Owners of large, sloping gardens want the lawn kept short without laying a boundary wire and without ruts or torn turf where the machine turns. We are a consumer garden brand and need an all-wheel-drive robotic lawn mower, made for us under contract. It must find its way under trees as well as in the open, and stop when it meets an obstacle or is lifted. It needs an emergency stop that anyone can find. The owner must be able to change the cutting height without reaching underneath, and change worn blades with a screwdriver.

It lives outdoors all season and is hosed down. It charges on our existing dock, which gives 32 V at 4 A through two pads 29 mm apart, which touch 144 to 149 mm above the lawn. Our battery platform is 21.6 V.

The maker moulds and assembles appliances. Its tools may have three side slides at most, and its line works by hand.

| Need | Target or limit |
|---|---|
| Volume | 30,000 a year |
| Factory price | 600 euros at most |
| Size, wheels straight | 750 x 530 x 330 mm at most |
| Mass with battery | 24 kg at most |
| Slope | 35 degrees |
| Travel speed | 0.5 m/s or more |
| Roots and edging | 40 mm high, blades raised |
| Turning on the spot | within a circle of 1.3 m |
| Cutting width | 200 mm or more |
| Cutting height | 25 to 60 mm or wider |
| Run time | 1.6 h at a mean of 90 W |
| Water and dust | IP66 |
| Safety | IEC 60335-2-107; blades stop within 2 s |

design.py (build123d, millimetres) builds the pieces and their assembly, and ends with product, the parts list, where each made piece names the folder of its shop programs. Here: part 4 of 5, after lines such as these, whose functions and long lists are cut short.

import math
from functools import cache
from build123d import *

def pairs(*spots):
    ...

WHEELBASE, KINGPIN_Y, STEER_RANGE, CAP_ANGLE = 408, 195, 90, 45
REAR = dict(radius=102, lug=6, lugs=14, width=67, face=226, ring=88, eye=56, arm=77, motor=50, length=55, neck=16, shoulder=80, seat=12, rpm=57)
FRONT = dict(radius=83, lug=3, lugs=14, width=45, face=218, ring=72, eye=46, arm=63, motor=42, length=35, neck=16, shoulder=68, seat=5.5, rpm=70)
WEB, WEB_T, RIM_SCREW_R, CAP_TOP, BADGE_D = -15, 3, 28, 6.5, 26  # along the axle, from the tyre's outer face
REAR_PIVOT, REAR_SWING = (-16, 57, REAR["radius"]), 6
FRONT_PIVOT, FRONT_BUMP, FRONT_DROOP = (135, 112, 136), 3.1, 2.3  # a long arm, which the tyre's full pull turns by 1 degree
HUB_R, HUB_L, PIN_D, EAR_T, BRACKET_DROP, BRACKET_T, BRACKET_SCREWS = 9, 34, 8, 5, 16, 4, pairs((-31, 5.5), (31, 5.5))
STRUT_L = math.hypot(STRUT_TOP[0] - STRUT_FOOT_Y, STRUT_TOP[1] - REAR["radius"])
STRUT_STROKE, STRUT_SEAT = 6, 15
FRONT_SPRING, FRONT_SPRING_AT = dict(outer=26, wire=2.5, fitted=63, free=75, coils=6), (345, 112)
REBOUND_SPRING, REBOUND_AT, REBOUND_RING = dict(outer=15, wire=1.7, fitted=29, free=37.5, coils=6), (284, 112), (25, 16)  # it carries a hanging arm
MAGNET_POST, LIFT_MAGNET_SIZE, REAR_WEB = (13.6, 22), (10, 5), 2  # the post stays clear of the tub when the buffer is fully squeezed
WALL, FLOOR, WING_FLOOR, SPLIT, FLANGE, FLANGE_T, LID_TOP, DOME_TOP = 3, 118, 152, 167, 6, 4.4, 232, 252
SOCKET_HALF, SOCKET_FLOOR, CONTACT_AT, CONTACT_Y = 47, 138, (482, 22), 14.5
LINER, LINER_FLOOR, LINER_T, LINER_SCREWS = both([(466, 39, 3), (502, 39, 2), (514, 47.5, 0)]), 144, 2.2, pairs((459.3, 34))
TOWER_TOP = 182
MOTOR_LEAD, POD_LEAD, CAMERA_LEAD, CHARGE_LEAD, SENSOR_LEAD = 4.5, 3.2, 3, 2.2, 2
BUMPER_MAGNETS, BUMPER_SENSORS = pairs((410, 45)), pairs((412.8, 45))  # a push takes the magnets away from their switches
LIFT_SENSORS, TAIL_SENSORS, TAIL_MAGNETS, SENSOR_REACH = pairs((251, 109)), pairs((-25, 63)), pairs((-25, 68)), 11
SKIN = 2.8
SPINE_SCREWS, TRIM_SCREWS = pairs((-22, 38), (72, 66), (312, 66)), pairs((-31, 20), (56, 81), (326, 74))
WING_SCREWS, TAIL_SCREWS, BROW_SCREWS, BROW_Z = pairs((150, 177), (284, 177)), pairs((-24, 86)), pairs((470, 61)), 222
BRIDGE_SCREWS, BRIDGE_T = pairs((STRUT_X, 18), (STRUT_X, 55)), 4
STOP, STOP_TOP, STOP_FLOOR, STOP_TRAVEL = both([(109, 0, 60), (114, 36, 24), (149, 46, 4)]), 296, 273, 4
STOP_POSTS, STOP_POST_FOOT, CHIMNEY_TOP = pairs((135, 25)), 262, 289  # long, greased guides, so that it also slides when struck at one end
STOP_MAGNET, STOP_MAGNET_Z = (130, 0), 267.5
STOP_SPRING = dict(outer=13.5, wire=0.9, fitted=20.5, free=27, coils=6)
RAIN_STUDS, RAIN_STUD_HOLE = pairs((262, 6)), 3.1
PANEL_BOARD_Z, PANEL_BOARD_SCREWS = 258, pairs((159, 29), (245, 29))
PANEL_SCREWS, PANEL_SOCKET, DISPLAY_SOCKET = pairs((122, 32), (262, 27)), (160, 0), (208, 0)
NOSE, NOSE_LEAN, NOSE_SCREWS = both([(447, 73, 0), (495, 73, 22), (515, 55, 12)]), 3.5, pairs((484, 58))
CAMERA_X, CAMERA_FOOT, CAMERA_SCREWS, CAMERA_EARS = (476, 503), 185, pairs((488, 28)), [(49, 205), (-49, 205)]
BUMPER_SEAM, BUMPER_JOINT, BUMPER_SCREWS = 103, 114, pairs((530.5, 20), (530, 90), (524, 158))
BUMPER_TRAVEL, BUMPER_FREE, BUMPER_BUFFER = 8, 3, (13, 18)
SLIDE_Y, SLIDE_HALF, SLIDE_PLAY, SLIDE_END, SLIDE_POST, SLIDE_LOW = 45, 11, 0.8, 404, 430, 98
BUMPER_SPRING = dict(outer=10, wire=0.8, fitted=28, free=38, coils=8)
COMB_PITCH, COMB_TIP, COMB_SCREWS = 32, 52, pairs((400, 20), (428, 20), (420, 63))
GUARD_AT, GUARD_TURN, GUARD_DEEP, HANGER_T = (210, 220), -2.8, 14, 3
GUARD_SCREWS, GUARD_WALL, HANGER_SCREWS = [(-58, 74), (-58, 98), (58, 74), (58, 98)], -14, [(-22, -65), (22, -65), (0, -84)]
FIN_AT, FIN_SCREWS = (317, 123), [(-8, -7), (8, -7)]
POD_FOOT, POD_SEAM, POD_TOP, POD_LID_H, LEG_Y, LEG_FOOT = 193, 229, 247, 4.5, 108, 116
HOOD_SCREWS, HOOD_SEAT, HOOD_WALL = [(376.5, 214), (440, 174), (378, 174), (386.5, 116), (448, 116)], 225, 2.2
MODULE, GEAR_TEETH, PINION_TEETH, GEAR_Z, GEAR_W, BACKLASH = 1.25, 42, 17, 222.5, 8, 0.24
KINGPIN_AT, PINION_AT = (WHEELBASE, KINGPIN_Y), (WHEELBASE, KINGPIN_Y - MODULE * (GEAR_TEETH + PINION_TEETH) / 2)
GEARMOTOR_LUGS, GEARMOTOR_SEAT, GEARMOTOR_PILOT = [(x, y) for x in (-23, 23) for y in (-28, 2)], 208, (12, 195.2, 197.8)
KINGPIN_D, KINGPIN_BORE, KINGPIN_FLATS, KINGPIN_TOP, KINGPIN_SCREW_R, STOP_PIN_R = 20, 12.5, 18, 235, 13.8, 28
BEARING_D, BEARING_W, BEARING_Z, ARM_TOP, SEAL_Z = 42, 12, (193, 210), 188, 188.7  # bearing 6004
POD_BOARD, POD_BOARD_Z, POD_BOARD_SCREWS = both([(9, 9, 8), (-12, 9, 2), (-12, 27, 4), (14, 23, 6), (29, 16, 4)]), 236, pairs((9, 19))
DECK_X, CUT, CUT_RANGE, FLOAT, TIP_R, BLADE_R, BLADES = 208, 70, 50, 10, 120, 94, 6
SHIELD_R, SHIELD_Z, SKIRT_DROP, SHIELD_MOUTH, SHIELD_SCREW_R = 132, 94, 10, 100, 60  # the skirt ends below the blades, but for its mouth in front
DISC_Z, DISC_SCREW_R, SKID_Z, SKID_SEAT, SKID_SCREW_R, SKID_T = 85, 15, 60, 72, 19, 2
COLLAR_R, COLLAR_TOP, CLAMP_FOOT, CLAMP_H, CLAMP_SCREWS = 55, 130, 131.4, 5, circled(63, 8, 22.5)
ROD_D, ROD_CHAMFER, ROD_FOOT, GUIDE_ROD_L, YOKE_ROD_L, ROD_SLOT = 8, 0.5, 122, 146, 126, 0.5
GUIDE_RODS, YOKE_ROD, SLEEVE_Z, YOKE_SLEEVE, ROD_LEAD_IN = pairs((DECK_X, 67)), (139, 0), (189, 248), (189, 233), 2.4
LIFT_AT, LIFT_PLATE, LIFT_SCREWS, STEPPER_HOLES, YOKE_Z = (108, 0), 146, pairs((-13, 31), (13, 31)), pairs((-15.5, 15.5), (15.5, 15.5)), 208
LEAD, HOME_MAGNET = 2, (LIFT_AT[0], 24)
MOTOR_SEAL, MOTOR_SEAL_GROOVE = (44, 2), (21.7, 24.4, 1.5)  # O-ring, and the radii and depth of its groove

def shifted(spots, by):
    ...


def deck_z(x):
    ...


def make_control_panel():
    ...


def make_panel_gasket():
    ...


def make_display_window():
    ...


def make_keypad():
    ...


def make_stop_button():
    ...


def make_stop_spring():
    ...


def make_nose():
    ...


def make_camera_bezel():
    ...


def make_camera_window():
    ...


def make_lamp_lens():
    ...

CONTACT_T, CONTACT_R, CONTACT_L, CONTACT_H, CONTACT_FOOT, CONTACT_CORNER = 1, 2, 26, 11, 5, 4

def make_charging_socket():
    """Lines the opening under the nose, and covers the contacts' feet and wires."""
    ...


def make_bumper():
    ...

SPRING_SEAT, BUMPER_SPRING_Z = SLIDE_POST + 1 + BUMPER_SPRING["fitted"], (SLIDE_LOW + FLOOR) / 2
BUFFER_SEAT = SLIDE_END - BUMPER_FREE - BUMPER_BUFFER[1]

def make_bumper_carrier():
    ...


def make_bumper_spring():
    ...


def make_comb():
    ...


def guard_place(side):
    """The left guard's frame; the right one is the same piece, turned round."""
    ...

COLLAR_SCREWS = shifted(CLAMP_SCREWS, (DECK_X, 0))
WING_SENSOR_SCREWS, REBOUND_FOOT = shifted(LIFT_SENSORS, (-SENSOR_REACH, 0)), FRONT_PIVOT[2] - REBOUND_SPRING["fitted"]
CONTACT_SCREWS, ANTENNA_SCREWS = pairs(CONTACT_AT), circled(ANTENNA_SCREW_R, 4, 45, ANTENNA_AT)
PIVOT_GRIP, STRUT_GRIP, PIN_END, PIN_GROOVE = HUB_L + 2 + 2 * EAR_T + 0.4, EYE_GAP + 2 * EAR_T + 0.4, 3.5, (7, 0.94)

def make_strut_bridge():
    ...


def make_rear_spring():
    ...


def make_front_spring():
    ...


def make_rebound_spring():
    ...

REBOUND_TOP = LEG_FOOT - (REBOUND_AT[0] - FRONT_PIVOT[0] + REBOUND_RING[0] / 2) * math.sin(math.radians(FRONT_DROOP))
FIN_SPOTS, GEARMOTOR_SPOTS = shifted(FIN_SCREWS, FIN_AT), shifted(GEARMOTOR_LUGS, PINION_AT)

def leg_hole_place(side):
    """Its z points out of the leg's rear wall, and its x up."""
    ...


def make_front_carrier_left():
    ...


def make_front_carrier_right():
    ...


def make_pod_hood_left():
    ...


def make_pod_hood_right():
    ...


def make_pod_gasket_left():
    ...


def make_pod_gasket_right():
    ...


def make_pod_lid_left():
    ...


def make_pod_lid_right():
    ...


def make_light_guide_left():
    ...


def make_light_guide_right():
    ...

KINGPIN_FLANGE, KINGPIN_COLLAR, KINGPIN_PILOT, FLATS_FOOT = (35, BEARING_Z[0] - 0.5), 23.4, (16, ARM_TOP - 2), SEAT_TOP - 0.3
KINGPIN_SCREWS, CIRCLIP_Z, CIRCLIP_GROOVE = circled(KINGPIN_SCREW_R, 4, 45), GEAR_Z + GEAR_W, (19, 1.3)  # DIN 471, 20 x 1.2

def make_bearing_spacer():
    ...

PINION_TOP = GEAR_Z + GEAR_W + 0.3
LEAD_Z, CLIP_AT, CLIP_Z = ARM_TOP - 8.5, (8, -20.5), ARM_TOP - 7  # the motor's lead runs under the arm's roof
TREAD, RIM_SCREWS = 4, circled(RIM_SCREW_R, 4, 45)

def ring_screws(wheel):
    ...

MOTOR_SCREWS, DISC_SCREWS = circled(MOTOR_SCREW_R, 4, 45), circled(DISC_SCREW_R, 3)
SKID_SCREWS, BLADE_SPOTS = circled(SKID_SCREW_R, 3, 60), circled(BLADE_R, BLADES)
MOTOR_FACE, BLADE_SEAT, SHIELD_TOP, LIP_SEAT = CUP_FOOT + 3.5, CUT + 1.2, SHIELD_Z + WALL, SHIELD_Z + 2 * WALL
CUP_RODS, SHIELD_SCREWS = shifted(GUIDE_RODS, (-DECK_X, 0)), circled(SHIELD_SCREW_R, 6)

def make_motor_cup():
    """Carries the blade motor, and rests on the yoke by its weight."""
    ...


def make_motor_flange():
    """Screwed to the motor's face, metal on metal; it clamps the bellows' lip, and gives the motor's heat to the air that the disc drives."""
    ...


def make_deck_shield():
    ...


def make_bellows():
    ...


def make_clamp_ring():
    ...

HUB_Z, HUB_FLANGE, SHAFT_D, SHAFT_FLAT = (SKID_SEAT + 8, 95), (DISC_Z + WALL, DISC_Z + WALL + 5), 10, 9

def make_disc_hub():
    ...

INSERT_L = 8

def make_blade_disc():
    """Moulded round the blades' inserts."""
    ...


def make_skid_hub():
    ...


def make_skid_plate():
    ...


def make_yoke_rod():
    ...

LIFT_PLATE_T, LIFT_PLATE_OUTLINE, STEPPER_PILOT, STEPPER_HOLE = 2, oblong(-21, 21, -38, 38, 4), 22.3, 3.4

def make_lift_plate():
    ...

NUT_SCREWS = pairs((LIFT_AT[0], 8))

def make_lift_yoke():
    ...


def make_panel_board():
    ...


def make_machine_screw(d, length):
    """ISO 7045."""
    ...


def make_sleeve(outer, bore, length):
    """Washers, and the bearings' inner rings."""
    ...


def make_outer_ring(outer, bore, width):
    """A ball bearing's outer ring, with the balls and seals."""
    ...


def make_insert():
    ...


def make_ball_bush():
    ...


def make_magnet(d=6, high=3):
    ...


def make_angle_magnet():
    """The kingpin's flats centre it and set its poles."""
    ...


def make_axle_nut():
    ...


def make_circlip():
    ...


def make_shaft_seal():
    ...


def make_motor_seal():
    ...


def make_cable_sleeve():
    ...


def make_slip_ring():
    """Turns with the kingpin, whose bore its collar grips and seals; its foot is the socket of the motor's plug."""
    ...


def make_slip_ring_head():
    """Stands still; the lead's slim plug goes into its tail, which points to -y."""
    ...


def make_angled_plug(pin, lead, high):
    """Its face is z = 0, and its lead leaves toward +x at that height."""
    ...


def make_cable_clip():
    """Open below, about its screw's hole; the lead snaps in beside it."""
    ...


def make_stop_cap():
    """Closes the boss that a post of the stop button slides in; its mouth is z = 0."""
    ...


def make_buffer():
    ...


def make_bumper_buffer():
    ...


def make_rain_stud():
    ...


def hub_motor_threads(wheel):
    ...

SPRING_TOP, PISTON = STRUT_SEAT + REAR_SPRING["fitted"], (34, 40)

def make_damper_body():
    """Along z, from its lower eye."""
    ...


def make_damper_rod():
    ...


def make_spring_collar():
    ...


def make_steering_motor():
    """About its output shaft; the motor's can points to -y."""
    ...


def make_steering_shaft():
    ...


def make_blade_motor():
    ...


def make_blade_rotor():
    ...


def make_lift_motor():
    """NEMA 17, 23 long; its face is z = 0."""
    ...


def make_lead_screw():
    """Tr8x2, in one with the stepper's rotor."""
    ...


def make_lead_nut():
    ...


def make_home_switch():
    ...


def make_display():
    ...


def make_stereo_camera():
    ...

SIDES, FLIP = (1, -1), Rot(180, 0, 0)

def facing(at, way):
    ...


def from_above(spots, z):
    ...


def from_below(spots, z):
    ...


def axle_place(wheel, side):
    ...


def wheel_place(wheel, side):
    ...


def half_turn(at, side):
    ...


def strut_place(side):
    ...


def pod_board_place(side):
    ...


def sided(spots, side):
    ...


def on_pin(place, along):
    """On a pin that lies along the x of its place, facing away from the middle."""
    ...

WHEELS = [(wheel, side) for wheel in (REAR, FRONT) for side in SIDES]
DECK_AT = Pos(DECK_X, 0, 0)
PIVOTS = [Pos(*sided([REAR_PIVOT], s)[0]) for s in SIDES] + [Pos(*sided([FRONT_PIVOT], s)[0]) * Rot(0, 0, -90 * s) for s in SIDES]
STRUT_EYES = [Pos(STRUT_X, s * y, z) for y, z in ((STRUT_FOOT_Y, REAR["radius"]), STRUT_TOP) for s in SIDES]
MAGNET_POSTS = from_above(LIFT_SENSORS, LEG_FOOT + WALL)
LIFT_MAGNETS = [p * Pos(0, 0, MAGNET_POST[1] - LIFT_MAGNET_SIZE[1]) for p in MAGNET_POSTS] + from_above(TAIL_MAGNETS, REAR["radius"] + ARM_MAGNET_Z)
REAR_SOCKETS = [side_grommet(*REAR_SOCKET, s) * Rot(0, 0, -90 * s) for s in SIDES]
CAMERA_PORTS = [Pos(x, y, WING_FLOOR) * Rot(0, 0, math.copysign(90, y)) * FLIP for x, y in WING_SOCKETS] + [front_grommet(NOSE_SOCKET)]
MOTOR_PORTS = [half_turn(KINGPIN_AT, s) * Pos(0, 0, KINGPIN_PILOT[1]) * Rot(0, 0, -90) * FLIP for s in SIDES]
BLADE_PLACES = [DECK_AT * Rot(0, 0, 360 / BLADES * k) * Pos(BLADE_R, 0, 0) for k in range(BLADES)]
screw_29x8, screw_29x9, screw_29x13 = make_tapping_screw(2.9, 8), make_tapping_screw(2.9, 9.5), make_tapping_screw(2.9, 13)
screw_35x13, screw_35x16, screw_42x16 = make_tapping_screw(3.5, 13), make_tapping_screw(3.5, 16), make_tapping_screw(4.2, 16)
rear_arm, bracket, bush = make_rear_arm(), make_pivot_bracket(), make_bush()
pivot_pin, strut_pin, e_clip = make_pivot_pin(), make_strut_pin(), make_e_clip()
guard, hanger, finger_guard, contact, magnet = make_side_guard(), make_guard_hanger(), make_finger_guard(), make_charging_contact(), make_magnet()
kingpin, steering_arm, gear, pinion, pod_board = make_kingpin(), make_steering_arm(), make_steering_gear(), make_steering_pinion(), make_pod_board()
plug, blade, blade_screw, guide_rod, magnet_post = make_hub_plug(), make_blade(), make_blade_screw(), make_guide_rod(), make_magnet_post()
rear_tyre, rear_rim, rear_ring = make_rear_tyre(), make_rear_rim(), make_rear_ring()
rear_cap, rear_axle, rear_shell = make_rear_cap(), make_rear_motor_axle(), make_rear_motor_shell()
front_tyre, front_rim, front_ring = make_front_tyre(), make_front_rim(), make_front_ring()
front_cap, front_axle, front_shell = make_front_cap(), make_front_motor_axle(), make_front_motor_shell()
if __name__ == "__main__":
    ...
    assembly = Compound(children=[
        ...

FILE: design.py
        *[Pos(x, y, deck_z(x) - SKIN - 0.7) * FLIP * screw_29x13 for x, y in TRIM_SCREWS],  # Trim screw
        *[p * screw_35x13 for p in from_below(WING_SCREWS, SPLIT) + from_below(TAIL_SCREWS, LID_TOP) + from_below(BROW_SCREWS, BROW_Z - SKIN)],  # Shell screw

        Location() * make_control_panel(),  # Control panel
        Location() * make_panel_gasket(),  # Panel gasket
        *[p * screw_35x13 for p in from_below(PANEL_SCREWS, DOME_TOP - WALL)],  # Panel screw
        Location() * make_display_window(),  # Display window
        Location() * make_display(),  # Display
        Location() * make_keypad(),  # Keypad
        Pos(0, 0, PANEL_BOARD_Z) * make_panel_board(),  # Panel board
        *[p * screw_29x9 for p in from_below(PANEL_BOARD_SCREWS, PANEL_BOARD_Z)],  # Panel board screw
        *[p * make_rain_stud() for p in from_above(RAIN_STUDS, 0)],  # Rain stud
        Location() * make_stop_button(),  # Stop button
        *[p * make_stop_spring() for p in from_above(STOP_POSTS, STOP_FLOOR)],  # Stop spring
        *[p * make_sleeve(9, 3.2, 0.8) for p in from_below(STOP_POSTS, STOP_POST_FOOT)],  # Stop washer
        *[p * screw_29x9 for p in from_below(STOP_POSTS, STOP_POST_FOOT - 0.8)],  # Stop screw
        *[p * make_stop_cap() for p in from_above(STOP_POSTS, STOP_POST_FOOT + 4)],  # Stop cap
        Pos(*STOP_MAGNET, STOP_MAGNET_Z) * magnet,  # Stop magnet

        Location() * make_nose(),  # Nose
        *[p * screw_35x13 for p in from_above(NOSE_SCREWS, SPLIT + SKIN)],  # Nose screw
        Location() * make_camera_bezel(),  # Camera bezel
        Location() * make_camera_window(),  # Camera window
        Location() * make_lamp_lens(),  # Lamp lens
        Location() * make_stereo_camera(),  # Stereo camera
        *[facing((CAMERA_X[1] - 2.5, y, z), (-1, 0, 0)) * screw_29x9 for y, z in CAMERA_EARS],  # Bezel screw
        *[p * make_machine_screw(3, 8) for p in from_below(CAMERA_SCREWS, CAMERA_FOOT - SKIN)],  # Camera screw
        *[Pos(0, 0, SOCKET_FLOOR) * half_turn(CONTACT_AT, s) * contact for s in SIDES],  # Charging contact
        *[p * screw_29x9 for p in from_above(CONTACT_SCREWS, SOCKET_FLOOR + CONTACT_T)],  # Contact screw
        Location() * make_charging_socket(),  # Charging socket
        *[p * screw_29x9 for p in from_above(LINER_SCREWS, SOCKET_FLOOR + LINER_T)],  # Socket screw

        Location() * make_bumper(),  # Bumper
        Location() * make_bumper_carrier(),  # Bumper carrier
        *[p * screw_35x16 for p in from_below(BUMPER_SCREWS, BUMPER_JOINT - WALL)],  # Bumper screw
        *[p * magnet for p in from_below(BUMPER_MAGNETS, FLOOR - 0.3)],  # Bumper magnet
        *[facing((SPRING_SEAT, s * SLIDE_Y, BUMPER_SPRING_Z), (-1, 0, 0)) * make_bumper_spring() for s in SIDES],  # Bumper spring
        *[facing((BUFFER_SEAT, s * SLIDE_Y, BUMPER_SPRING_Z), (1, 0, 0)) * make_bumper_buffer() for s in SIDES],  # Bumper buffer
        Location() * make_comb(),  # Comb
        *[p * screw_35x13 for p in from_below(COMB_SCREWS, FLOOR - WALL)],  # Comb screw
        *[guard_place(s) * guard for s in SIDES],  # Side guard
        *[guard_place(s) * hanger for s in SIDES],  # Guard hanger
        *[guard_place(s) * facing((x, GUARD_WALL - HANGER_T, z), (0, -1, 0)) * screw_35x13 for s in SIDES for x, z in GUARD_SCREWS],  # Guard screw

        *[guard_place(s) * p * screw_42x16 for s in SIDES for p in from_below(HANGER_SCREWS, WING_FLOOR - WALL)],  # Hanger screw

        *[p * bracket for p in PIVOTS],  # Pivot bracket
        *[p * q * screw_42x16 for p in PIVOTS for q in from_below(BRACKET_SCREWS, BRACKET_DROP - BRACKET_T)],  # Bracket screw
        *[on_pin(p, s * HUB_L / 2) * bush for p in PIVOTS for s in SIDES],  # Pivot bush
        *[on_pin(p, -PIVOT_GRIP / 2) * pivot_pin for p in PIVOTS],  # Pivot pin
        *[on_pin(p, PIVOT_GRIP / 2) * e_clip for p in PIVOTS],  # Pivot clip
        *[Pos(0, s * REAR_PIVOT[1], REAR["radius"]) * Rot(90 * (1 - s), 0, 0) * rear_arm for s in SIDES],  # Rear arm
        Location() * make_strut_bridge(),  # Strut bridge
        *[p * screw_42x16 for p in from_above(BRIDGE_SCREWS, LID_TOP + BRIDGE_T)],  # Bridge screw
        *[strut_place(s) * make_damper_body() for s in SIDES],  # Damper body
        *[strut_place(s) * make_damper_rod() for s in SIDES],  # Damper rod
        *[strut_place(s) * make_spring_collar() for s in SIDES],  # Spring collar
        *[strut_place(s) * Pos(0, 0, STRUT_SEAT) * make_rear_spring() for s in SIDES],  # Rear spring
        *[on_pin(p, -STRUT_GRIP / 2) * strut_pin for p in STRUT_EYES],  # Strut pin
        *[on_pin(p, STRUT_GRIP / 2) * e_clip for p in STRUT_EYES],  # Strut clip

        Location() * make_front_carrier_left(),  # Front carrier left
        Location() * make_front_carrier_right(),  # Front carrier right
        *[leg_hole_place(s) * make_cable_sleeve() for s in SIDES],  # Cable sleeve
        *[p * make_front_spring() for p in from_above(pairs(FRONT_SPRING_AT), LEG_FOOT + WALL)],  # Front spring
        *[p * make_buffer() for p in from_above(pairs(FRONT_SPRING_AT), 0)],  # Buffer
        *[p * make_rebound_spring() for p in from_above(pairs(REBOUND_AT), REBOUND_FOOT)],  # Rebound spring
        *[p * make_sleeve(*REBOUND_RING, REBOUND_TOP - REBOUND_FOOT) for p in from_above(pairs(REBOUND_AT), REBOUND_FOOT)],  # Rebound ring
        *[p * make_sleeve(REBOUND_RING[0], 4.3, 1.5) for p in from_below(pairs(REBOUND_AT), REBOUND_FOOT)],  # Rebound washer
        *[p * screw_42x16 for p in from_below(pairs(REBOUND_AT), REBOUND_FOOT - 1.5)],  # Rebound screw
        *[p * magnet_post for p in MAGNET_POSTS],  # Magnet post
        *[p * screw_29x9 for p in from_below(LIFT_SENSORS, LEG_FOOT)],  # Post screw
        *[p * make_magnet(*LIFT_MAGNET_SIZE) for p in LIFT_MAGNETS],  # Lift magnet
        *[half_turn(FIN_AT, s) * finger_guard for s in SIDES],  # Finger guard
        *[p * screw_29x9 for s in SIDES for p in from_below(sided(FIN_SPOTS, s), LEG_FOOT - WALL)],  # Finger guard screw
        Location() * make_pod_hood_left(),  # Pod hood left
        Location() * make_pod_hood_right(),  # Pod hood right
        Location() * make_pod_gasket_left(),  # Pod gasket left
        Location() * make_pod_gasket_right(),  # Pod gasket right
        Location() * make_pod_lid_left(),  # Pod lid left
        Location() * make_pod_lid_right(),  # Pod lid right
        Location() * make_light_guide_left(),  # Light guide left
        Location() * make_light_guide_right(),  # Light guide right
        *[p * make_sleeve(7, 3.55, 1) for s in SIDES for p in from_below(sided(HOOD_SCREWS, s), HOOD_SEAT - WALL)],  # Sealing washer
        *[p * screw_35x16 for s in SIDES for p in from_below(sided(HOOD_SCREWS, s), HOOD_SEAT - WALL - 1)],  # Hood screw
        *[pod_board_place(s) * pod_board for s in SIDES],  # Pod board
        *[pod_board_place(s) * p * screw_29x8 for s in SIDES for p in from_below(POD_BOARD_SCREWS, 0)],  # Pod board screw
        *[half_turn(PINION_AT, s) * make_steering_motor() for s in SIDES],  # Steering motor
        *[half_turn(PINION_AT, s) * Rot(0, 0, 90) * make_steering_shaft() for s in SIDES],  # Steering shaft
        *[half_turn(PINION_AT, s) * p * screw_29x9 for s in SIDES for p in from_above(GEARMOTOR_LUGS, GEARMOTOR_SEAT + 2.5)],  # Steering motor screw
        *[half_turn(PINION_AT, s) * Pos(0, 0, GEAR_Z - 0.2) * Rot(0, 0, 90) * pinion for s in SIDES],  # Steering pinion
        *[half_turn(PINION_AT, s) * Pos(0, 0, PINION_TOP) * make_sleeve(12, 3.2, 1) for s in SIDES],  # Pinion washer
        *[half_turn(PINION_AT, s) * Pos(0, 0, PINION_TOP + 1) * make_machine_screw(3, 6) for s in SIDES],  # Pinion screw
        *[half_turn(KINGPIN_AT, s) * Pos(0, 0, GEAR_Z) * gear for s in SIDES],  # Steering gear
        *[half_turn(KINGPIN_AT, s) * Pos(0, 0, CIRCLIP_Z) * make_circlip() for s in SIDES],  # Kingpin circlip
        *[half_turn(KINGPIN_AT, s) * Pos(0, 0, CIRCLIP_Z + CIRCLIP_GROOVE[1]) * make_angle_magnet() for s in SIDES],  # Angle magnet
        *[half_turn(KINGPIN_AT, s) * kingpin for s in SIDES],  # Kingpin
        *[half_turn(KINGPIN_AT, s) * Pos(0, 0, z) * make_sleeve(27, KINGPIN_D, BEARING_W) for s in SIDES for z in BEARING_Z],  # Kingpin bearing inner
        *[half_turn(KINGPIN_AT, s) * Pos(0, 0, z) * make_outer_ring(BEARING_D, 27.1, BEARING_W) for s in SIDES for z in BEARING_Z],  # Kingpin bearing outer
        *[half_turn(KINGPIN_AT, s) * Pos(0, 0, BEARING_Z[0] + BEARING_W) * make_bearing_spacer() for s in SIDES],  # Bearing spacer
        *[half_turn(KINGPIN_AT, s) * Pos(0, 0, SEAL_Z) * make_shaft_seal() for s in SIDES],  # Kingpin seal
        *[half_turn(KINGPIN_AT, s) * steering_arm for s in SIDES],  # Steering arm
        *[half_turn(KINGPIN_AT, s) * make_slip_ring() for s in SIDES],  # Slip ring
        *[half_turn(KINGPIN_AT, s) * make_slip_ring_head() for s in SIDES],  # Slip ring head
        *[p * make_angled_plug(9, MOTOR_LEAD, KINGPIN_PILOT[1] - LEAD_Z) for p in MOTOR_PORTS],  # Front motor plug
        *[half_turn(KINGPIN_AT, s) * Pos(*CLIP_AT, CLIP_Z) * make_cable_clip() for s in SIDES],  # Cable clip
        *[half_turn(KINGPIN_AT, s) * Pos(*CLIP_AT, CLIP_Z - 1.2) * FLIP * screw_29x8 for s in SIDES],  # Clip screw
        *[half_turn(KINGPIN_AT, s) * p * make_machine_screw(4, 8) for s in SIDES for p in from_below(KINGPIN_SCREWS, ARM_TOP - 4)],  # Kingpin screw

        *[axle_place(REAR, s) * rear_axle for s in SIDES],  # Rear motor stator
        *[wheel_place(REAR, s) * rear_shell for s in SIDES],  # Rear motor hub
        *[wheel_place(REAR, s) * rear_rim for s in SIDES],  # Rear rim
        *[wheel_place(REAR, s) * rear_tyre for s in SIDES],  # Rear tyre
        *[wheel_place(REAR, s) * rear_ring for s in SIDES],  # Rear ring
        *[wheel_place(REAR, s) * rear_cap for s in SIDES],  # Rear cap
        *[axle_place(FRONT, s) * front_axle for s in SIDES],  # Front motor stator
        *[wheel_place(FRONT, s) * front_shell for s in SIDES],  # Front motor hub
        *[wheel_place(FRONT, s) * front_rim for s in SIDES],  # Front rim
        *[wheel_place(FRONT, s) * front_tyre for s in SIDES],  # Front tyre
        *[wheel_place(FRONT, s) * front_ring for s in SIDES],  # Front ring
        *[wheel_place(FRONT, s) * front_cap for s in SIDES],  # Front cap
        *[axle_place(w, s) * Pos(0, 0, WEB - w["shoulder"] - w["seat"]) * FLIP * make_axle_nut() for w, s in WHEELS],  # Axle nut
        *[wheel_place(w, s) * p * make_machine_screw(4, 10) for w, s in WHEELS for p in from_above(RIM_SCREWS, WEB + WEB_T)],  # Rim screw
        *[wheel_place(w, s) * p * screw_29x9 for w, s in WHEELS for p in from_below(ring_screws(w), WEB)],  # Ring screw
        *[wheel_place(w, s) * Pos(0, 0, WEB + WEB_T + 4) * make_machine_screw(5, 12) for w, s in WHEELS],  # Cap screw
        *[wheel_place(w, s) * Pos(0, 0, CAP_TOP) * plug for w, s in WHEELS],  # Hub plug

        *[p * guide_rod for p in from_above(GUIDE_RODS, ROD_FOOT)],  # Guide rod
        Pos(*YOKE_ROD, ROD_FOOT) * make_yoke_rod(),  # Yoke rod
        Pos(*LIFT_AT, LIFT_PLATE) * make_lift_plate(),  # Lift plate
        *[p * screw_35x13 for p in from_above(shifted(LIFT_SCREWS, LIFT_AT), LIFT_PLATE + LIFT_PLATE_T)],  # Lift plate screw
        Pos(*LIFT_AT, LIFT_PLATE) * make_lift_motor(),  # Lift motor
        Pos(*LIFT_AT, LIFT_PLATE) * make_lead_screw(),  # Lead screw
        *[p * make_machine_screw(3, 6) for p in from_above(shifted(STEPPER_HOLES, LIFT_AT), LIFT_PLATE + LIFT_PLATE_T)],  # Lift motor screw
        Pos(*HOME_MAGNET, LIFT_PLATE + LIFT_PLATE_T) * make_home_switch(),  # Home switch
        Pos(*LIFT_AT, YOKE_Z) * make_lead_nut(),  # Lead nut
        *[p * screw_29x9 for p in from_above(NUT_SCREWS, YOKE_Z + 3.5)],  # Nut screw
        Location() * make_lift_yoke(),  # Lift yoke
        *[p * bush for p in from_below([YOKE_ROD], YOKE_SLEEVE[0]) + from_above([YOKE_ROD], YOKE_SLEEVE[1])],  # Yoke bush
        Pos(*HOME_MAGNET, YOKE_Z - 4) * magnet,  # Home magnet
        DECK_AT * make_motor_cup(),  # Motor cup
        Pos(DECK_X, 0, MOTOR_FACE - MOTOR_SEAL_GROOVE[2] + MOTOR_SEAL[1] / 2) * make_motor_seal(),  # Motor seal
        *[p * make_ball_bush() for p in from_above(GUIDE_RODS, SLEEVE_Z[0]) + from_below(GUIDE_RODS, SLEEVE_Z[1])],  # Deck bush
        DECK_AT * make_bellows(),  # Bellows
        DECK_AT * make_clamp_ring(),  # Clamp ring
        *[p * screw_29x13 for p in from_above(COLLAR_SCREWS, CLAMP_FOOT + CLAMP_H)],  # Clamp screw
        DECK_AT * make_motor_flange(),  # Motor flange
        DECK_AT * make_deck_shield(),  # Deck shield
        *[DECK_AT * p * screw_29x9 for p in from_below(SHIELD_SCREWS, SHIELD_Z)],  # Shield screw
        DECK_AT * make_blade_motor(),  # Blade motor
        DECK_AT * make_blade_rotor(),  # Blade rotor
        *[DECK_AT * p * make_machine_screw(4, 10) for p in from_below(MOTOR_SCREWS, MOTOR_FACE - 4)],  # Blade motor screw
        DECK_AT * make_disc_hub(),  # Disc hub
        DECK_AT * make_blade_disc(),  # Blade disc
        *[DECK_AT * p * make_machine_screw(4, 8) for p in from_below(DISC_SCREWS, DISC_Z)],  # Disc screw
        *[p * Pos(0, 0, BLADE_SEAT) * make_insert() for p in BLADE_PLACES],  # Blade insert
        *[p * Pos(0, 0, CUT) * blade for p in BLADE_PLACES],  # Blade
        *[p * Pos(0, 0, BLADE_SEAT) * blade_screw for p in BLADE_PLACES],  # Blade screw
        DECK_AT * Pos(0, 0, SKID_SEAT + 7) * make_sleeve(12, 8, 1),  # Shaft shim
        DECK_AT * Pos(0, 0, SKID_SEAT) * make_sleeve(12.5, 8, 7),  # Skid bearing inner
        DECK_AT * Pos(0, 0, SKID_SEAT) * make_outer_ring(22, 12.6, 7),  # Skid bearing outer
        DECK_AT * Pos(0, 0, SKID_SEAT - 1) * make_sleeve(12, 4.3, 1),  # Shaft washer
        DECK_AT * Pos(0, 0, SKID_SEAT - 1) * FLIP * make_machine_screw(4, 12),  # Shaft screw
        DECK_AT * make_skid_hub(),  # Skid hub
        DECK_AT * make_skid_plate(),  # Skid plate
        *[DECK_AT * p * screw_29x9 for p in from_below(SKID_SCREWS, SKID_SEAT - SKID_T)],  # Skid screw
    ])

    def copies(name, count=1, of=None):
        """Its copies by name; with of, that set out of several of the same count."""
        return [f"{name}-{count * (of or 0) + k + 1}" for k in range(count)]

    def sets(k, *names):
        """Set k of each; a name alone is one copy, (name, count) several."""
        return [c for n in names for c in (copies(n, 1, k) if isinstance(n, str) else copies(*n, k))]

    def made(name, material, finish, **more):
        return {name: {"folder": name.lower().replace(" ", "_"), "material": material, "finish": finish, **more}}

    def bought(what, *names, **more):
        return {name: {"bought": what, **more} for name in names}

    def unit(what, name, material, grams, finish="black plastic", **more):
        return {name: {"bought": what, "material": material, "grams": grams, "finish": finish, **more}}

    def tapped(spots, z0, z1, d, pitch):
        return [{"male": False, "d": d, "pitch": pitch, "from": [x, y, z0], "to": [x, y, z1]} for x, y in spots]

    def put(names, side=(0, 0, 1), travel=60):
        return {"put": [names] if isinstance(names, str) else names, "from": list(side), "travel": travel}

    def first(*names):
        return {"put": list(names)}

    def along(names, *path):
        return {"put": [names] if isinstance(names, str) else names, "path": [list(move) for move in path]}

    def posted(k):
        return [put(f"Magnet post-{k + 1}", UP, 25), put(f"Post screw-{k + 1}", DOWN, 20), put(f"Lift magnet-{k + 1}", UP, 10)]

    def group(name, *steps):
        return {"group": name, "steps": list(steps)}

    def joint(name, kind, on, moves, at, axis, travel=None, **more):
        return {"name": name, "type": kind, "on": on, "moves": moves, "at": list(at), "axis": list(axis), **({"range": list(travel)} if travel else {}), **more}

    def spot(place, z=0.0):
        return list((place * Pos(0, 0, z)).position)

    def way(place, direction):
        return list((place * Pos(direction)).position - place.position)

    UP, DOWN, AHEAD, BACK, ACROSS = (0, 0, 1), (0, 0, -1), (1, 0, 0), (-1, 0, 0), (0, 1, 0)
    HANDS = [(0, 1, "left"), (1, -1, "right")]
    DARK, GREY, BLACK, RED, COAT, STEEL = "#3c3d3f plastic", "#86868c plastic", "#161618 plastic", "#c8364a plastic", "#3c3d3f paint", "zinc steel"
    HUB_MOTORS = {n: f"geared hub motor 24 V {watts} W, planetary 1:20, {wheel['rpm']} rpm at 21.6 V, Hall sensors, lead out of the axle's side, IP67"
                  for n, wheel, watts in (("Rear", REAR, 45), ("Front", FRONT, 30))}
    DAMPER, GEARMOTOR = "oil damper 112 x 12 with spring seats", "worm gear motor 24 V 15 W, 2.2 N m at 42 rpm"
    BLADE_MOTOR, STEPPER = "brushless motor 24 V 130 W, 3100 rpm, Hall sensors, shaft seal", "NEMA 17 stepper 1 A with lead screw Tr8x2 and nut"

    pieces = {}
    for entry in [
        *[made(n, "ASA", DARK) for n in ("Body shell", "Spine cover", "Nose", "Charging socket", "Tail guard", "Bumper", "Bumper carrier", "Side guard",
                                          "Rear cap", "Front cap")],
        *[made(f"{n} {hand}", "ASA", f) for n, f in (("Side cover", GREY), ("Pod hood", DARK), ("Pod lid", DARK)) for k, s, hand in HANDS],
        *[made(n, "ASA", GREY) for n in ("Rear ring", "Front ring")], made("Trim", "ASA", "#626267 plastic"), made("Hub plug", "TPE", "#161618 rubber"),
        made("Stop button", "ASA", RED),
        *[made(n, "PC-ABS V0", "#2c2d2f plastic") for n in ("Chassis tub", "Chassis lid", "Battery cover")], made("Control panel", "PC-ABS", BLACK),
        made("Camera bezel", "PC-ABS", "#232426 plastic"),
        *[made(n, "PC", "clear") for n in ("Display window", "Camera window", "Lamp lens")], made("Tail light", "PC", RED),
        *[made(f"Light guide {hand}", "PC", "white plastic") for k, s, hand in HANDS],
        *[made(n, "PP", "#242527 plastic") for n in ("Guard hanger", "Finger guard", "Deck shield")], made("Comb", "PA6", "#242527 plastic"),
        *[made(n, "PP-GF30", "#242527 plastic") for n in ("Rear rim", "Front rim")],
        *[made(n, "PA6-GF30", BLACK) for n in ("Motor cup", "Blade disc", "Clamp ring", "Skid hub")], made("Lift yoke", "PA6", "white plastic"),
        *[made(n, "TPE", "#262627 rubber") for n in ("Rear tyre", "Front tyre")], made("Bellows", "rubber EPDM", "black rubber"),
        made("Keypad", "rubber EPDM", "#303032 rubber"), made("Panel gasket", "foam", "black rubber"),
        made("Magnet post", "PA6", BLACK),
        *[made(n, "aluminium A380", COAT) for n in ("Front carrier left", "Front carrier right", "Steering arm", "Rear arm", "Pivot bracket", "Strut bridge")],
        made("Motor flange", "aluminium A380", "aluminium"),
        made("Kingpin", "stainless steel 303", "stainless steel", threads=tapped(KINGPIN_SCREWS, ARM_TOP, KINGPIN_FLANGE[1], 4, 0.7)),
        made("Disc hub", "sintered steel", "blackened steel", threads=tapped(DISC_SCREWS, *HUB_FLANGE, 4, 0.7)),
        *[made(n, "sintered steel", "blackened steel") for n in ("Steering gear", "Steering pinion")],
        *[made(n, "cold-heading steel C10C", STEEL) for n in ("Pivot pin", "Strut pin")],
        made("Blade screw", "stainless steel 304", "stainless steel", threads=[{"male": True, "d": 4, "pitch": 0.7, "from": [0, 0, 1.2], "to": [0, 0, 6]}]),
        made("Blade", "stainless steel 420", "stainless steel"),
        made("Guide rod", "hardened shaft steel", "ground steel"), made("Yoke rod", "stainless steel 303", "stainless steel"),
        made("Bearing spacer", "aluminium 6061-T6", "aluminium"),
        made("Lift plate", "galvanised steel DX51D", STEEL), made("Skid plate", "aluminium 5052-H32", "aluminium"),
        made("Charging contact", "phosphor bronze", "nickel"),
        made("Rear spring", "spring steel", "#f0b010 paint"), made("Front spring", "spring steel", "brass"), made("Rebound spring", "spring steel", STEEL),
        *[made(n, "stainless steel 304", "stainless steel") for n in ("Bumper spring", "Stop spring")],
        *[made(n, "FR4", "green") for n in ("Main board", "Charger board", "Panel board", "Pod board")],

        bought("TAPPING 2.9x8", "Pod board screw", "Clip screw"), bought("TAPPING 2.9x13", "Trim screw", "Clamp screw"),
        bought("TAPPING 2.9x9.5", "Main board screw", "Computer screw", "Module screw", "Antenna screw", "Switch screw", "Panel board screw", "Stop screw",
               "Bezel screw", "Contact screw", "Finger guard screw", "Steering motor screw", "Ring screw", "Nut screw", "Skid screw", "Side camera screw",
               "Cover screw", "Shield screw", "Post screw", "Socket screw", "Charger screw"),
        bought("TAPPING 3.5x13", "Lid screw", "Spine screw", "Shell screw", "Panel screw", "Nose screw", "Comb screw", "Guard screw",
               "Lift plate screw", finish="blackened steel"),
        bought("TAPPING 3.5x16", "Bumper screw", "Hood screw", "Battery screw", "Tail guard screw", finish="blackened steel"),
        bought("TAPPING 4.2x16", "Hanger screw", "Bracket screw", "Bridge screw", "Rebound screw", finish="blackened steel"),
        # The machine screws and the blade screws are set with threadlocker, which is left out of the joins
        bought("ISO7045 M3x6", "Lift motor screw", "Pinion screw"), bought("ISO7045 M3x8", "Camera screw"),
        bought("ISO7045 M4x8", "Kingpin screw", "Disc screw"), bought("ISO7045 M4x10", "Rim screw", "Blade motor screw"),
        bought("ISO7045 M4x12", "Shaft screw"), bought("ISO7045 M5x12", "Cap screw"),
        bought("ISO10511 M12x1.25", "Axle nut"), bought("ORING 44x2", "Motor seal"),
        bought("DIN6799 7", "Pivot clip", "Strut clip"),
        unit("flanged brass insert M4 for moulding in, knurled, 6.3 x 8, flange 8", "Blade insert", "brass", 1.2, "brass",
             threads=tapped([(0, 0)], 0, INSERT_L, 4, 0.7)),
        bought("MAGNET 6x3", "Stop magnet", "Bumper magnet", "Home magnet"), bought("MAGNET 10x5", "Lift magnet"),
        *[unit("ball bearing 6004-2RS, 20 x 42 x 12", f"Kingpin bearing {n}", "bearing steel 100Cr6", g, "steel") for n, g in (("inner", 24), ("outer", 45))],
        *[unit("ball bearing 608-2RS, 8 x 22 x 7", f"Skid bearing {n}", "bearing steel 100Cr6", g, "steel") for n, g in (("inner", 4), ("outer", 8))],
        unit("large washer ISO 7093 3.2 x 9 x 0.8", "Stop washer", "steel", 0.4, STEEL),
        unit("large washer ISO 7093 4.3 x 12 x 1", "Shaft washer", "steel", 0.8, STEEL),
        unit("fender washer 3.2 x 12 x 1", "Pinion washer", "steel", 0.8, STEEL),
        unit("shim washer DIN 988 8 x 12 x 1", "Shaft shim", "steel", 0.5, STEEL),
        unit("shaft circlip DIN 471 20 x 1.2, groove 19 x 1.3", "Kingpin circlip", "spring steel", 1.3, "blackened steel"),
        *[unit("flanged plain bush 8 x 10 x 10, flange 15, plastic", n, "acetal (POM)", 0.5) for n in ("Pivot bush", "Yoke bush")],
        unit("linear ball bush 8 x 15 x 24, standard, 274 N", "Deck bush", "bearing steel", 16, "ground steel"),
        unit("shaft seal 35 x 42 x 4, NBR", "Kingpin seal", "rubber NBR", 3, "black rubber"),
        unit("bonded neodymium ring magnet 30 x 20 x 3, bore with two flats, magnetised across", "Angle magnet", "neodymium", 7),
        unit("fender washer 4.3 x 25 x 1.5", "Rebound washer", "steel", 5.6, STEEL),
        unit("rubber washer 16 x 25 x 2.5", "Rebound ring", "rubber NR", 0.9, "black rubber"),
        *[unit("round cord 3 mm, foamed EPDM, joined to a ring", n, "foam", g, "black rubber") for n, g in (("Seal cord", 6), ("Battery seal", 1.5))],
        *[unit("strip 2 x 2.5 mm, foamed EPDM, joined to a ring", f"Pod gasket {hand}", "foam", 1, "black rubber") for k, s, hand in HANDS],
        *[unit(f"rubber buffer {size}", n, "rubber NR", g, "black rubber") for size, n, g in (("14 x 44", "Buffer", 7), ("13 x 18", "Bumper buffer", 2.5))],
        unit("self-adhesive foam pad 50 x 40 x 3", "Battery pad", "foam", 0.8, "black rubber"),
        # Grommets and sleeves are slit: the plugs pass the bare holes, and the rubber then closes round the leads
        *[unit(what, name, "rubber EPDM", grams, "black rubber") for what, name, grams in (
            ("split rubber grommet for a hole of 10 and two wires of 2.2", "Charge grommet", 0.8),
            ("split rubber grommet for a hole of 18 and leads of 4.5 and 3.2", "Large grommet", 2.4),
            ("split rubber cable sleeve 13 x 9 for leads of 4.5 and 3.2", "Cable sleeve", 1), ("round rubber cap 10 x 13", "Stop cap", 0.7))],
        *[unit(f"sealed {what}, keyed, IP67", name, "PA6", grams) for what, name, grams in (
            ("snap-in socket 14 mm, 3 x 10 A and 5 signal pins, with leads", "Motor socket", 5),
            ("angled plug 10 mm, 3 x 10 A and 5 signal pins, on the motor's lead", "Rear motor plug", 4),
            ("angled plug 9 mm, 3 x 5 A and 5 signal pins, on the motor's lead", "Front motor plug", 3),
            ("snap-in socket 10 mm, 6 pins of 1 A, with leads", "Camera socket", 3), ("angled plug 6 mm, 6 pins of 1 A, on the camera's lead", "Camera plug", 2))],
        *[unit("capsule slip ring 12.5 mm, 3 x 4 A and 5 signal ways, with sealed socket", n, "PA6", g) for n, g in (("Slip ring", 11), ("Slip ring head", 4))],
        unit("open nylon cable clip for a lead of 4.5, screwed", "Cable clip", "PA6", 0.3),
        unit("sealing washer 3.5 x 7 x 1, nylon", "Sealing washer", "PA6", 0.03, "white plastic"),
        unit("sealed blind-mating socket, snap-in 14 mm, 2 x 30 A and 2 signal pins, with leads", "Battery socket", "PA6", 6),
        unit("snap-in membrane vent 12 mm, IP67", "Vent", "PA6", 1.2),
        unit("contact stud 3 x 16, nickel-plated brass", "Rain stud", "brass", 1, "nickel"),
        unit("lithium-ion pack 21.6 V 7.5 Ah, 6S3P 18650, with protection board and thermistor", "Battery", "lithium-ion", 1050, "#2a4a8a plastic"),
        unit("vision computer module 5 V 8 W with heat sink, IMU and Wi-Fi", "Vision computer", "aluminium", 190, "aluminium"),
        unit("4G and LoRa radio module 5 V 1 W", "Radio module", "ABS", 45), unit("waterproof speaker 46 mm, 8 ohm 2 W, with gasket", "Speaker", "steel", 35),
        unit("RTK GNSS antenna with receiver, 5 V 0.6 W", "RTK antenna", "ceramic", 95, "white plastic"),
        unit("TFT display 2.6 inch, 3.3 V 0.3 W", "Display", "glass", 16, "#1c1e24 plastic"),
        unit("stereo camera module with lamp, 5 V 2 W, IP67", "Stereo camera", "aluminium", 150,
             threads=tapped(CAMERA_SCREWS, CAMERA_FOOT, CAMERA_FOOT + 7, 3, 0.5)),
        *[unit("wide-angle camera module 5 V 0.5 W, IP67", f"Side camera {hand}", "PC", 14) for k, s, hand in HANDS],
        *[unit(f"Hall switch 3.3 V, on at 30 mT, off at 20 mT, potted, {how}", n, "PA6", g)
          for how, n, g in (("with lug", "Hall switch", 2), ("adhesive", "Home switch", 1))],
        unit("linear Hall sensor 3.3 V, potted, with lug, sensing through its base", "Lift sensor", "PA6", 2),
        *[unit(HUB_MOTORS[n], f"{n} motor stator", "steel", g, "blackened steel", threads=hub_motor_threads(w)[0])
          for n, w, g in (("Rear", REAR, 950), ("Front", FRONT, 520))],
        *[unit(HUB_MOTORS[n], f"{n} motor hub", "aluminium", g, "#242527 paint", threads=hub_motor_threads(w)[1])
          for n, w, g in (("Rear", REAR, 750), ("Front", FRONT, 480))],
        unit(DAMPER, "Damper body", "aluminium", 60, "#242527 paint"), unit(DAMPER, "Damper rod", "steel", 75, "#242527 paint"),
        unit(DAMPER, "Spring collar", "aluminium", 9, "#242527 paint"),
        unit(GEARMOTOR, "Steering motor", "steel", 240, STEEL),
        unit(GEARMOTOR, "Steering shaft", "steel", 14, "steel", threads=tapped([(0, 0)], PINION_TOP - 0.3, PINION_TOP - 8, 3, 0.5)),
        unit(BLADE_MOTOR, "Blade motor", "aluminium", 560, "aluminium", threads=tapped(MOTOR_SCREWS, MOTOR_FACE, MOTOR_FACE + 9, 4, 0.7)),
        unit(BLADE_MOTOR, "Blade rotor", "steel", 260, "steel", threads=tapped([(0, 0)], SKID_SEAT + 0.3, SKID_SEAT + 13, 4, 0.7)),
        unit(STEPPER, "Lift motor", "steel", 130, "blackened steel", threads=tapped(STEPPER_HOLES, 0, -4.5, 3, 0.5)),
        unit(STEPPER, "Lead screw", "stainless steel", 35, "stainless steel"),
        unit(STEPPER, "Lead nut", "brass", 13, "brass"),
    ]:
        pieces.update(entry)

    bodies = {
        "chassis": ["Chassis tub-1"],
        "bumper": sets(0, "Bumper", "Bumper carrier", ("Bumper screw", 6), ("Bumper magnet", 2)),
        "stop button": sets(0, "Stop button", ("Stop washer", 2), ("Stop screw", 2), "Stop magnet"),
        "lead screw": ["Lead screw-1"],
        "yoke": sets(0, "Lift yoke", ("Yoke bush", 2), "Lead nut", ("Nut screw", 2), "Home magnet"),
        "deck": sets(0, "Motor cup", "Motor seal", ("Deck bush", 4), "Motor flange", "Deck shield", ("Shield screw", len(SHIELD_SCREWS)), "Blade motor",
                     ("Blade motor screw", 4)),
        "disc": sets(0, "Blade rotor", "Disc hub", "Blade disc", ("Disc screw", 3), ("Blade insert", BLADES), ("Blade screw", BLADES), "Shaft shim",
                     "Skid bearing inner", "Shaft washer", "Shaft screw"),
        "skid": sets(0, "Skid plate", "Skid hub", "Skid bearing outer", ("Skid screw", 3)),
        **{f"blade {k + 1}": [f"Blade-{k + 1}"] for k in range(BLADES)},
    }
    joints = [
        joint("bumper", "slide", "chassis", "bumper", (SLIDE_POST, 0, BUMPER_SPRING_Z), BACK, (0, BUMPER_TRAVEL)),
        joint("stop button", "slide", "chassis", "stop button", (*STOP_MAGNET, STOP_FLOOR), DOWN, (0, STOP_TRAVEL)),
        joint("cutting height", "slide", "chassis", "yoke", (*YOKE_ROD, YOKE_Z), UP, (-CUT_RANGE, 0)),
        joint("lead screw", "hinge", "chassis", "lead screw", (*LIFT_AT, LIFT_PLATE), UP),
        joint("deck float", "slide", "yoke", "deck", (*YOKE_ROD, YOKE_Z), UP, (0, FLOAT), holds_by="load"),
        joint("blade disc", "hinge", "deck", "disc", (DECK_X, 0, MOTOR_FACE), DOWN),
        joint("skid plate", "hinge", "disc", "skid", (DECK_X, 0, SKID_SEAT), UP),
        *[joint(f"blade {k + 1}", "hinge", "disc", f"blade {k + 1}", spot(p, CUT), UP) for k, p in enumerate(BLADE_PLACES)],
    ]

    joins = [
        *[[g, "Chassis tub-1", "snap"]
          for g in sets(0, ("Motor socket", 2), ("Camera socket", 2), "Charge grommet", ("Large grommet", 2), "Battery socket", "Vent")],
        ["Camera socket-3", "Chassis lid-1", "snap"], *[[*sets(k, "Camera plug", "Camera socket"), "press"] for k in range(len(CAMERA_PORTS))],
        *[[*sets(k, "Lift magnet", "Magnet post"), "glue"] for k in range(len(MAGNET_POSTS))],
        *[[f"Lift magnet-{k + 3}", f"Rear arm-{k + 1}", "glue"] for k in range(len(TAIL_MAGNETS))],
        *[[c, "Control panel-1", "glue"] for c in ("Keypad-1", *copies("Stop cap", 2))],
        *[[c, "Chassis tub-1", "press"] for c in copies("Buffer", 2)], *[[c, "Chassis tub-1", "glue"] for c in copies("Bumper buffer", 2)],
        ["Tail light-1", "Body shell-1", "glue"], ["Display window-1", "Control panel-1", "glue"], ["Display-1", "Display window-1", "glue"],
        ["Home switch-1", "Lift plate-1", "glue"], ["Battery seal-1", "Battery cover-1", "glue"], ["Battery pad-1", "Battery-1", "glue"],
        ["Camera window-1", "Camera bezel-1", "glue"], ["Lamp lens-1", "Camera bezel-1", "glue"],
        *[[c, "Control panel-1", "glue"] for c in copies("Rain stud", 2)], *[[c, "Panel board-1", "solder"] for c in copies("Rain stud", 2)],
        ["Stop magnet-1", "Stop button-1", "glue"], ["Home magnet-1", "Lift yoke-1", "glue"],
        *[[c, "Bumper carrier-1", "glue"] for c in copies("Bumper magnet", 2)],
        *[[c, "Motor cup-1", "press"] for c in copies("Deck bush", 4)], ["Skid bearing outer-1", "Skid hub-1", "press"],
        *[[c, "Lift yoke-1", "press"] for c in copies("Yoke bush", 2)], *[["Blade disc-1", c, "overmould"] for c in copies("Blade insert", BLADES)],
    ]
    stops = [
        {"joint": "bumper", "at": 0, "between": ["Bumper carrier-1", "Comb-1"]},
        {"joint": "bumper", "at": BUMPER_TRAVEL, "between": ["Bumper carrier-1", "Chassis tub-1"]},
        {"joint": "stop button", "at": 0, "between": ["Stop washer-1", "Control panel-1"]},
        {"joint": "stop button", "at": STOP_TRAVEL, "between": ["Stop button-1", "Control panel-1"]},
        {"joint": "cutting height", "at": -CUT_RANGE, "between": ["Yoke bush-1", "Chassis tub-1"]},
        {"joint": "deck float", "at": 0, "between": ["Motor cup-1", "Lift yoke-1"]},
        {"joint": "deck float", "at": FLOAT, "between": ["Motor cup-1", "Chassis lid-1"]},
    ]
    couples = [{"follows": "lead screw", "drive": "cutting height", "ratio": -360 / LEAD, "between": ["Lead screw-1", "Lead nut-1"], "unit": True}]
    drives = [
        {"joint": "cutting height", "by": ["Lift motor-1", "Lead screw-1"], "rated": 60, "peak": 90, "speed": 3},
        {"joint": "blade disc", "by": ["Blade motor-1", "Blade rotor-1"], "rated": 0.4, "peak": 0.8, "speed": 15000},
    ]
    loops, springs, corners, front_arms, mounting = [], [], [], [], []
    POST, HOODED = ("Magnet post", "Post screw", "Lift magnet"), len(HOOD_SCREWS)

    for k, s, hand in HANDS:
        out, inward, carrier, hood, strut = (0, s, 0), (0, -s, 0), f"Front carrier {hand}-1", f"Pod hood {hand}-1", strut_place(s)
        rear_arm_body, front_arm, steering, damper, piston = (f"{n} {hand}" for n in ("rear arm", "front arm", "steering", "damper", "piston"))
        bodies[rear_arm_body] = sets(k, "Rear arm", ("Pivot bush", 2), "Rear motor stator", "Axle nut", "Strut pin", "Strut clip") + sets(k + 2, "Lift magnet")
        bodies[damper], bodies[piston] = sets(k, "Damper body", "Spring collar"), sets(k, "Damper rod")
        bodies[front_arm] = [carrier, hood, f"Pod gasket {hand}-1", f"Pod lid {hand}-1", f"Light guide {hand}-1", *copies("Pivot bush", 2, k + 2)] + sets(
            k, *POST, "Finger guard", ("Finger guard screw", 2), ("Hood screw", HOODED), ("Sealing washer", HOODED), "Pod board", ("Pod board screw", 2),
            "Steering motor", ("Steering motor screw", 4), ("Kingpin bearing outer", 2), "Slip ring head", "Kingpin seal", "Cable sleeve")
        bodies[steering] = sets(k, "Kingpin", "Steering gear", "Kingpin circlip", "Angle magnet", ("Kingpin bearing inner", 2), "Steering arm",
                                ("Kingpin screw", 4), "Bearing spacer", "Slip ring", "Front motor plug", "Cable clip", "Clip screw",
                                "Front motor stator") + copies("Axle nut", 1, k + 2)
        bodies[f"pinion {hand}"] = sets(k, "Steering pinion", "Steering shaft", "Pinion washer", "Pinion screw")
        joints += [
            # The four arms follow uneven ground against their springs
            joint(rear_arm_body, "hinge", "chassis", rear_arm_body, spot(PIVOTS[k]), (s, 0, 0), (-REAR_SWING, REAR_SWING), holds_by="load", lifted=True),
            joint(damper, "hinge", rear_arm_body, damper, spot(strut), (s, 0, 0), (-REAR_SWING - 1, REAR_SWING + 1)),
            joint(piston, "slide", damper, piston, spot(strut, PISTON[0]), way(strut, UP), (-STRUT_STROKE, STRUT_STROKE)),
            joint(front_arm, "hinge", "chassis", front_arm, spot(PIVOTS[k + 2]), (0, -1, 0), (-FRONT_DROOP, FRONT_BUMP), lifted=True),
            joint(steering, "hinge", front_arm, steering, (WHEELBASE, s * KINGPIN_Y, BEARING_Z[0]), UP, (-STEER_RANGE, STEER_RANGE)),
            joint(f"pinion {hand}", "hinge", front_arm, f"pinion {hand}", (PINION_AT[0], s * PINION_AT[1], GEAR_Z), UP),
        ]
        loops.append({"between": [piston, "chassis"], "at": spot(strut, STRUT_L), "axis": [1, 0, 0]})
        couples.append({"follows": f"pinion {hand}", "drive": steering, "ratio": -GEAR_TEETH / PINION_TEETH,
                        "between": sets(k, "Steering pinion", "Steering gear")})
        drives.append({"joint": steering, "by": sets(k, "Steering motor", "Steering shaft"), "rated": 5, "peak": 5.8, "speed": 90})
        stops += [{"joint": rear_arm_body, "at": a, "between": sets(k, "Damper rod", "Damper body")} for a in (-REAR_SWING, REAR_SWING)]
        stops += [{"joint": front_arm, "at": FRONT_BUMP, "between": [carrier, f"Buffer-{k + 1}"]},
                  {"joint": front_arm, "at": -FRONT_DROOP, "between": [carrier, f"Rebound ring-{k + 1}"]}]
        x, y = sided([FRONT_SPRING_AT], s)[0]
        springs += [
            {"copy": f"Rear spring-{k + 1}", "from": [damper, spot(strut, STRUT_SEAT)], "to": [piston, spot(strut, SPRING_TOP)]},
            {"copy": f"Front spring-{k + 1}", "from": [front_arm, [x, y, LEG_FOOT + WALL]], "to": ["chassis", [x, y, TOWER_TOP]]},
            {"copy": f"Rebound spring-{k + 1}", "from": ["chassis", [*pairs(REBOUND_AT)[k], REBOUND_FOOT]],
             "to": [front_arm, [*pairs(REBOUND_AT)[k], FRONT_PIVOT[2]]]},
            {"copy": f"Bumper spring-{k + 1}", "from": ["chassis", [SPRING_SEAT - BUMPER_SPRING["fitted"], s * SLIDE_Y, BUMPER_SPRING_Z]],
             "to": ["bumper", [SPRING_SEAT, s * SLIDE_Y, BUMPER_SPRING_Z]]},
            {"copy": f"Stop spring-{k + 1}", "from": ["chassis", [*STOP_POSTS[k], STOP_FLOOR]],
             "to": ["stop button", [*STOP_POSTS[k], STOP_FLOOR + STOP_SPRING["fitted"]]]},
        ]
        joins += [[c, f"Rear arm-{k + 1}", "press"] for c in copies("Pivot bush", 2, k)]
        joins += [[c, carrier, "press"] for c in copies("Pivot bush", 2, k + 2) + sets(k, ("Kingpin bearing outer", 2), "Kingpin seal", "Cable sleeve")]
        joins += [[*sets(k, *pair), "press"] for pair in (("Slip ring", "Kingpin"), ("Front motor plug", "Slip ring"), ("Rear motor plug", "Motor socket"))]
        joins += [[*sets(k, "Rebound ring", "Rebound washer"), "glue"], [f"Pod lid {hand}-1", hood, "glue"], [f"Light guide {hand}-1", hood, "glue"],
                  [*sets(k, "Angle magnet", "Kingpin"), "glue"],
                  [*sets(k, "Kingpin circlip", "Kingpin"), "snap"], *[[c, f"Kingpin-{k + 1}", "press"] for c in copies("Kingpin bearing inner", 2, k)]]
        joins += [[*sets(j, f"{n} clip", f"{n} pin"), "snap"] for n in ("Pivot", "Strut") for j in (k, k + 2)]

        wheel_steps = {}
        for n, wheel, on, j, rated, peak in (("Rear", REAR, rear_arm_body, k, 5.5, 10), ("Front", FRONT, steering, k + 2, 3.5, 8)):
            name, (rim_copy, tyre_copy, ring_copy, cap_copy) = f"{n.lower()} wheel {hand}", sets(k, f"{n} rim", f"{n} tyre", f"{n} ring", f"{n} cap")
            bodies[name] = [f"{n} motor hub-{k + 1}", rim_copy, tyre_copy, ring_copy, cap_copy]
            bodies[name] += sets(j, ("Rim screw", 4), ("Ring screw", 4), "Cap screw", "Hub plug")
            joints.append(joint(name, "hinge", on, name, spot(axle_place(wheel, s), WEB), ACROSS))
            drives.append({"joint": name, "by": sets(k, f"{n} motor stator", f"{n} motor hub"), "rated": rated, "peak": peak, "speed": wheel["rpm"] * 360 / 60})
            joins += [[tyre_copy, rim_copy, "overmould"], [f"Hub plug-{j + 1}", cap_copy, "press"]]
            corners.append(group(name, first(rim_copy), put(tyre_copy, out, 80), put(ring_copy, out, 20), put(copies("Ring screw", 4, j), inward, 70)))
            wheel_steps[n] = [put(f"@{name}", out, 80), put(copies("Rim screw", 4, j), out, 30), put(cap_copy, out, 30), put(f"Cap screw-{j + 1}", out, 30),
                              put(f"Hub plug-{j + 1}", out, 15)]

        upper, lower = ([f"Kingpin bearing {r}-{2 * k + j}" for r in ("inner", "outer")] for j in (2, 1))
        corners += [
            group(f"strut {hand}", first(*sets(k, "Damper body", "Damper rod")), put(f"Rear spring-{k + 1}", way(strut, DOWN), 90),
                  put(f"Spring collar-{k + 1}", way(strut, DOWN), 35)),
            group(rear_arm_body, first(f"Rear arm-{k + 1}"), put(f"Pivot bush-{2 * k + 1}", AHEAD, 12), put(f"Pivot bush-{2 * k + 2}", BACK, 12),
                  put(f"Lift magnet-{k + 3}", UP, 10),
                  put(sets(k, "Rear motor stator", "Rear motor hub"), out, 35), along(f"Axle nut-{k + 1}", (0, -17 * s, 0), (0, 0, 30)),
                  put(f"Pivot bracket-{k + 1}", UP, 30), put(f"Pivot pin-{k + 1}", BACK, 60), put(f"Pivot clip-{k + 1}", DOWN, 20),
                  put(f"@strut {hand}", way(strut, UP), 30), put(f"Strut pin-{k + 1}", BACK, 40), put(f"Strut clip-{k + 1}", DOWN, 20)),
            group(f"hood {hand}", first(hood), put(f"Light guide {hand}-1", UP, 15), put(f"Pod lid {hand}-1", UP, 15), put(f"Pod board-{k + 1}", DOWN, 50),
                  put(copies("Pod board screw", 2, k), DOWN, 50)),
            # The two leads are laid in the open pod, and out through the leg, before the hood goes on
            group(front_arm, first(carrier), put(upper, UP, 30), put(f"Bearing spacer-{k + 1}", DOWN, 30), put(lower, DOWN, 25),
                  put(f"Kingpin seal-{k + 1}", DOWN, 15), put(f"Kingpin-{k + 1}", DOWN, 50),
                  put(sets(k, "Steering motor", "Steering shaft")), put(copies("Steering motor screw", 4, k)), put(f"Steering gear-{k + 1}", UP, 25),
                  put(f"Kingpin circlip-{k + 1}", UP, 10), put(f"Angle magnet-{k + 1}", UP, 10), put(sets(k, "Slip ring", "Slip ring head")),
                  put(f"Steering pinion-{k + 1}", UP, 15), put(f"Pinion washer-{k + 1}", UP, 10), put(f"Pinion screw-{k + 1}", UP, 15),
                  put(f"Cable sleeve-{k + 1}", way(leg_hole_place(s), UP), 14), put(f"Pod gasket {hand}-1", UP, 40), put(f"@hood {hand}"),
                  put(copies("Sealing washer", HOODED, k), DOWN), put(copies("Hood screw", HOODED, k), DOWN),
                  put(f"Steering arm-{k + 1}", DOWN, 12), put(copies("Kingpin screw", 4, k), DOWN, 25),
                  put(f"Cable clip-{k + 1}", DOWN, 20), put(f"Clip screw-{k + 1}", DOWN, 20),
                  put(sets(k, "Front motor stator", "Front motor hub"), out, 50), put(f"Axle nut-{k + 3}", inward, 20), put(f"Front motor plug-{k + 1}", DOWN, 20),
                  put(f"Finger guard-{k + 1}", DOWN, 10), put(copies("Finger guard screw", 2, k), DOWN, 80), *posted(k),
                  put(f"Pivot bush-{2 * k + 5}", inward, 12), put(f"Pivot bush-{2 * k + 6}", out, 12), put(f"Pivot bracket-{k + 3}", UP, 30),
                  put(f"Pivot pin-{k + 3}", out, 60), put(f"Pivot clip-{k + 3}", DOWN, 30)),
            group(f"rebound {hand}", first(f"Rebound washer-{k + 1}"), put(f"Rebound ring-{k + 1}", UP, 10)),
            group(f"guard {hand}", first(f"Guard hanger-{k + 1}"), put(f"Side guard-{k + 1}", way(guard_place(s), ACROSS), 20),
                  put(copies("Guard screw", 4, k), way(guard_place(s), (0, -1, 0)), 100)),
            group(f"cover {hand}", first(f"Side cover {hand}-1"), put(f"Side camera {hand}-1", inward, 30), put(copies("Side camera screw", 2, k), inward, 30)),
        ]
        front_arms += [
            put(f"Front spring-{k + 1}", DOWN, 70), put(f"@{front_arm}", DOWN, 150), put(copies("Bracket screw", 4, k + 2), DOWN),
            put(f"Rebound spring-{k + 1}", DOWN, 35), put(f"@rebound {hand}", DOWN, 15), put(f"Rebound screw-{k + 1}", DOWN, 25),
            put(f"Large grommet-{k + 1}", out, 10),
        ]
        mounting += [
            put(f"@{rear_arm_body}", DOWN, 160), put(copies("Bracket screw", 4, k), DOWN, 40), put(f"Strut pin-{k + 3}", BACK, 40),
            put(f"Strut clip-{k + 3}", DOWN, 12), put(f"Rear motor plug-{k + 1}", way(REAR_SOCKETS[k], UP), 12), put(f"Camera plug-{k + 1}", DOWN, 15),
            put(f"@guard {hand}", DOWN, 100), put(copies("Hanger screw", 3, k), DOWN, 100), *wheel_steps["Rear"], *wheel_steps["Front"],
        ]

    order = [
        *corners,
        group("lift motor", first("Lift plate-1"), put(["Lift motor-1", "Lead screw-1"], DOWN, 90), put(copies("Lift motor screw", 4), UP, 20),
              put("Home switch-1", UP, 10)),
        group("yoke", first("Lift yoke-1"), put("Yoke bush-1", DOWN, 12), put("Yoke bush-2", UP, 12), put("Lead nut-1", UP, 30),
              put(copies("Nut screw", 2), UP, 25), put("Home magnet-1", DOWN, 10)),
        group("cup", first("Motor cup-1"), put(["Deck bush-1", "Deck bush-2"], DOWN, 28), put(["Deck bush-3", "Deck bush-4"], UP, 28)),
        group("flange", first("Motor flange-1"), put("Motor seal-1", UP, 10)),
        group("battery", first("Battery-1"), put("Battery pad-1", UP, 10)),
        group("battery cover", first("Battery cover-1"), put("Battery seal-1", UP, 10)),
        group("disc", first("Blade disc-1"), put(copies("Blade insert", BLADES), DOWN, 10), put("Disc hub-1", UP, 20), put(copies("Disc screw", 3), DOWN, 25),
              put(copies("Blade", BLADES), DOWN, 10), put(copies("Blade screw", BLADES), DOWN, 15)),
        group("skid", first("Skid hub-1"), put(["Skid bearing inner-1", "Skid bearing outer-1"], DOWN, 12), put("Skid plate-1", DOWN, 15),
              put(copies("Skid screw", 3), DOWN, 20)),
        group("button", first("Stop button-1"), put("Stop magnet-1", DOWN, 10), put(copies("Stop spring", 2), DOWN, 30)),
        group("panel", first("Control panel-1"), put("Display window-1", UP, 25), put(["Display-1", "Keypad-1"], DOWN, 25), put(copies("Rain stud", 2), UP, 25),
              put("@button", UP, 30),
              put(copies("Stop washer", 2), DOWN, 20), put(copies("Stop screw", 2), DOWN, 30), put(copies("Stop cap", 2), DOWN, 20),
              put("Panel board-1", DOWN, 15), put(copies("Panel board screw", 4), DOWN, 20)),
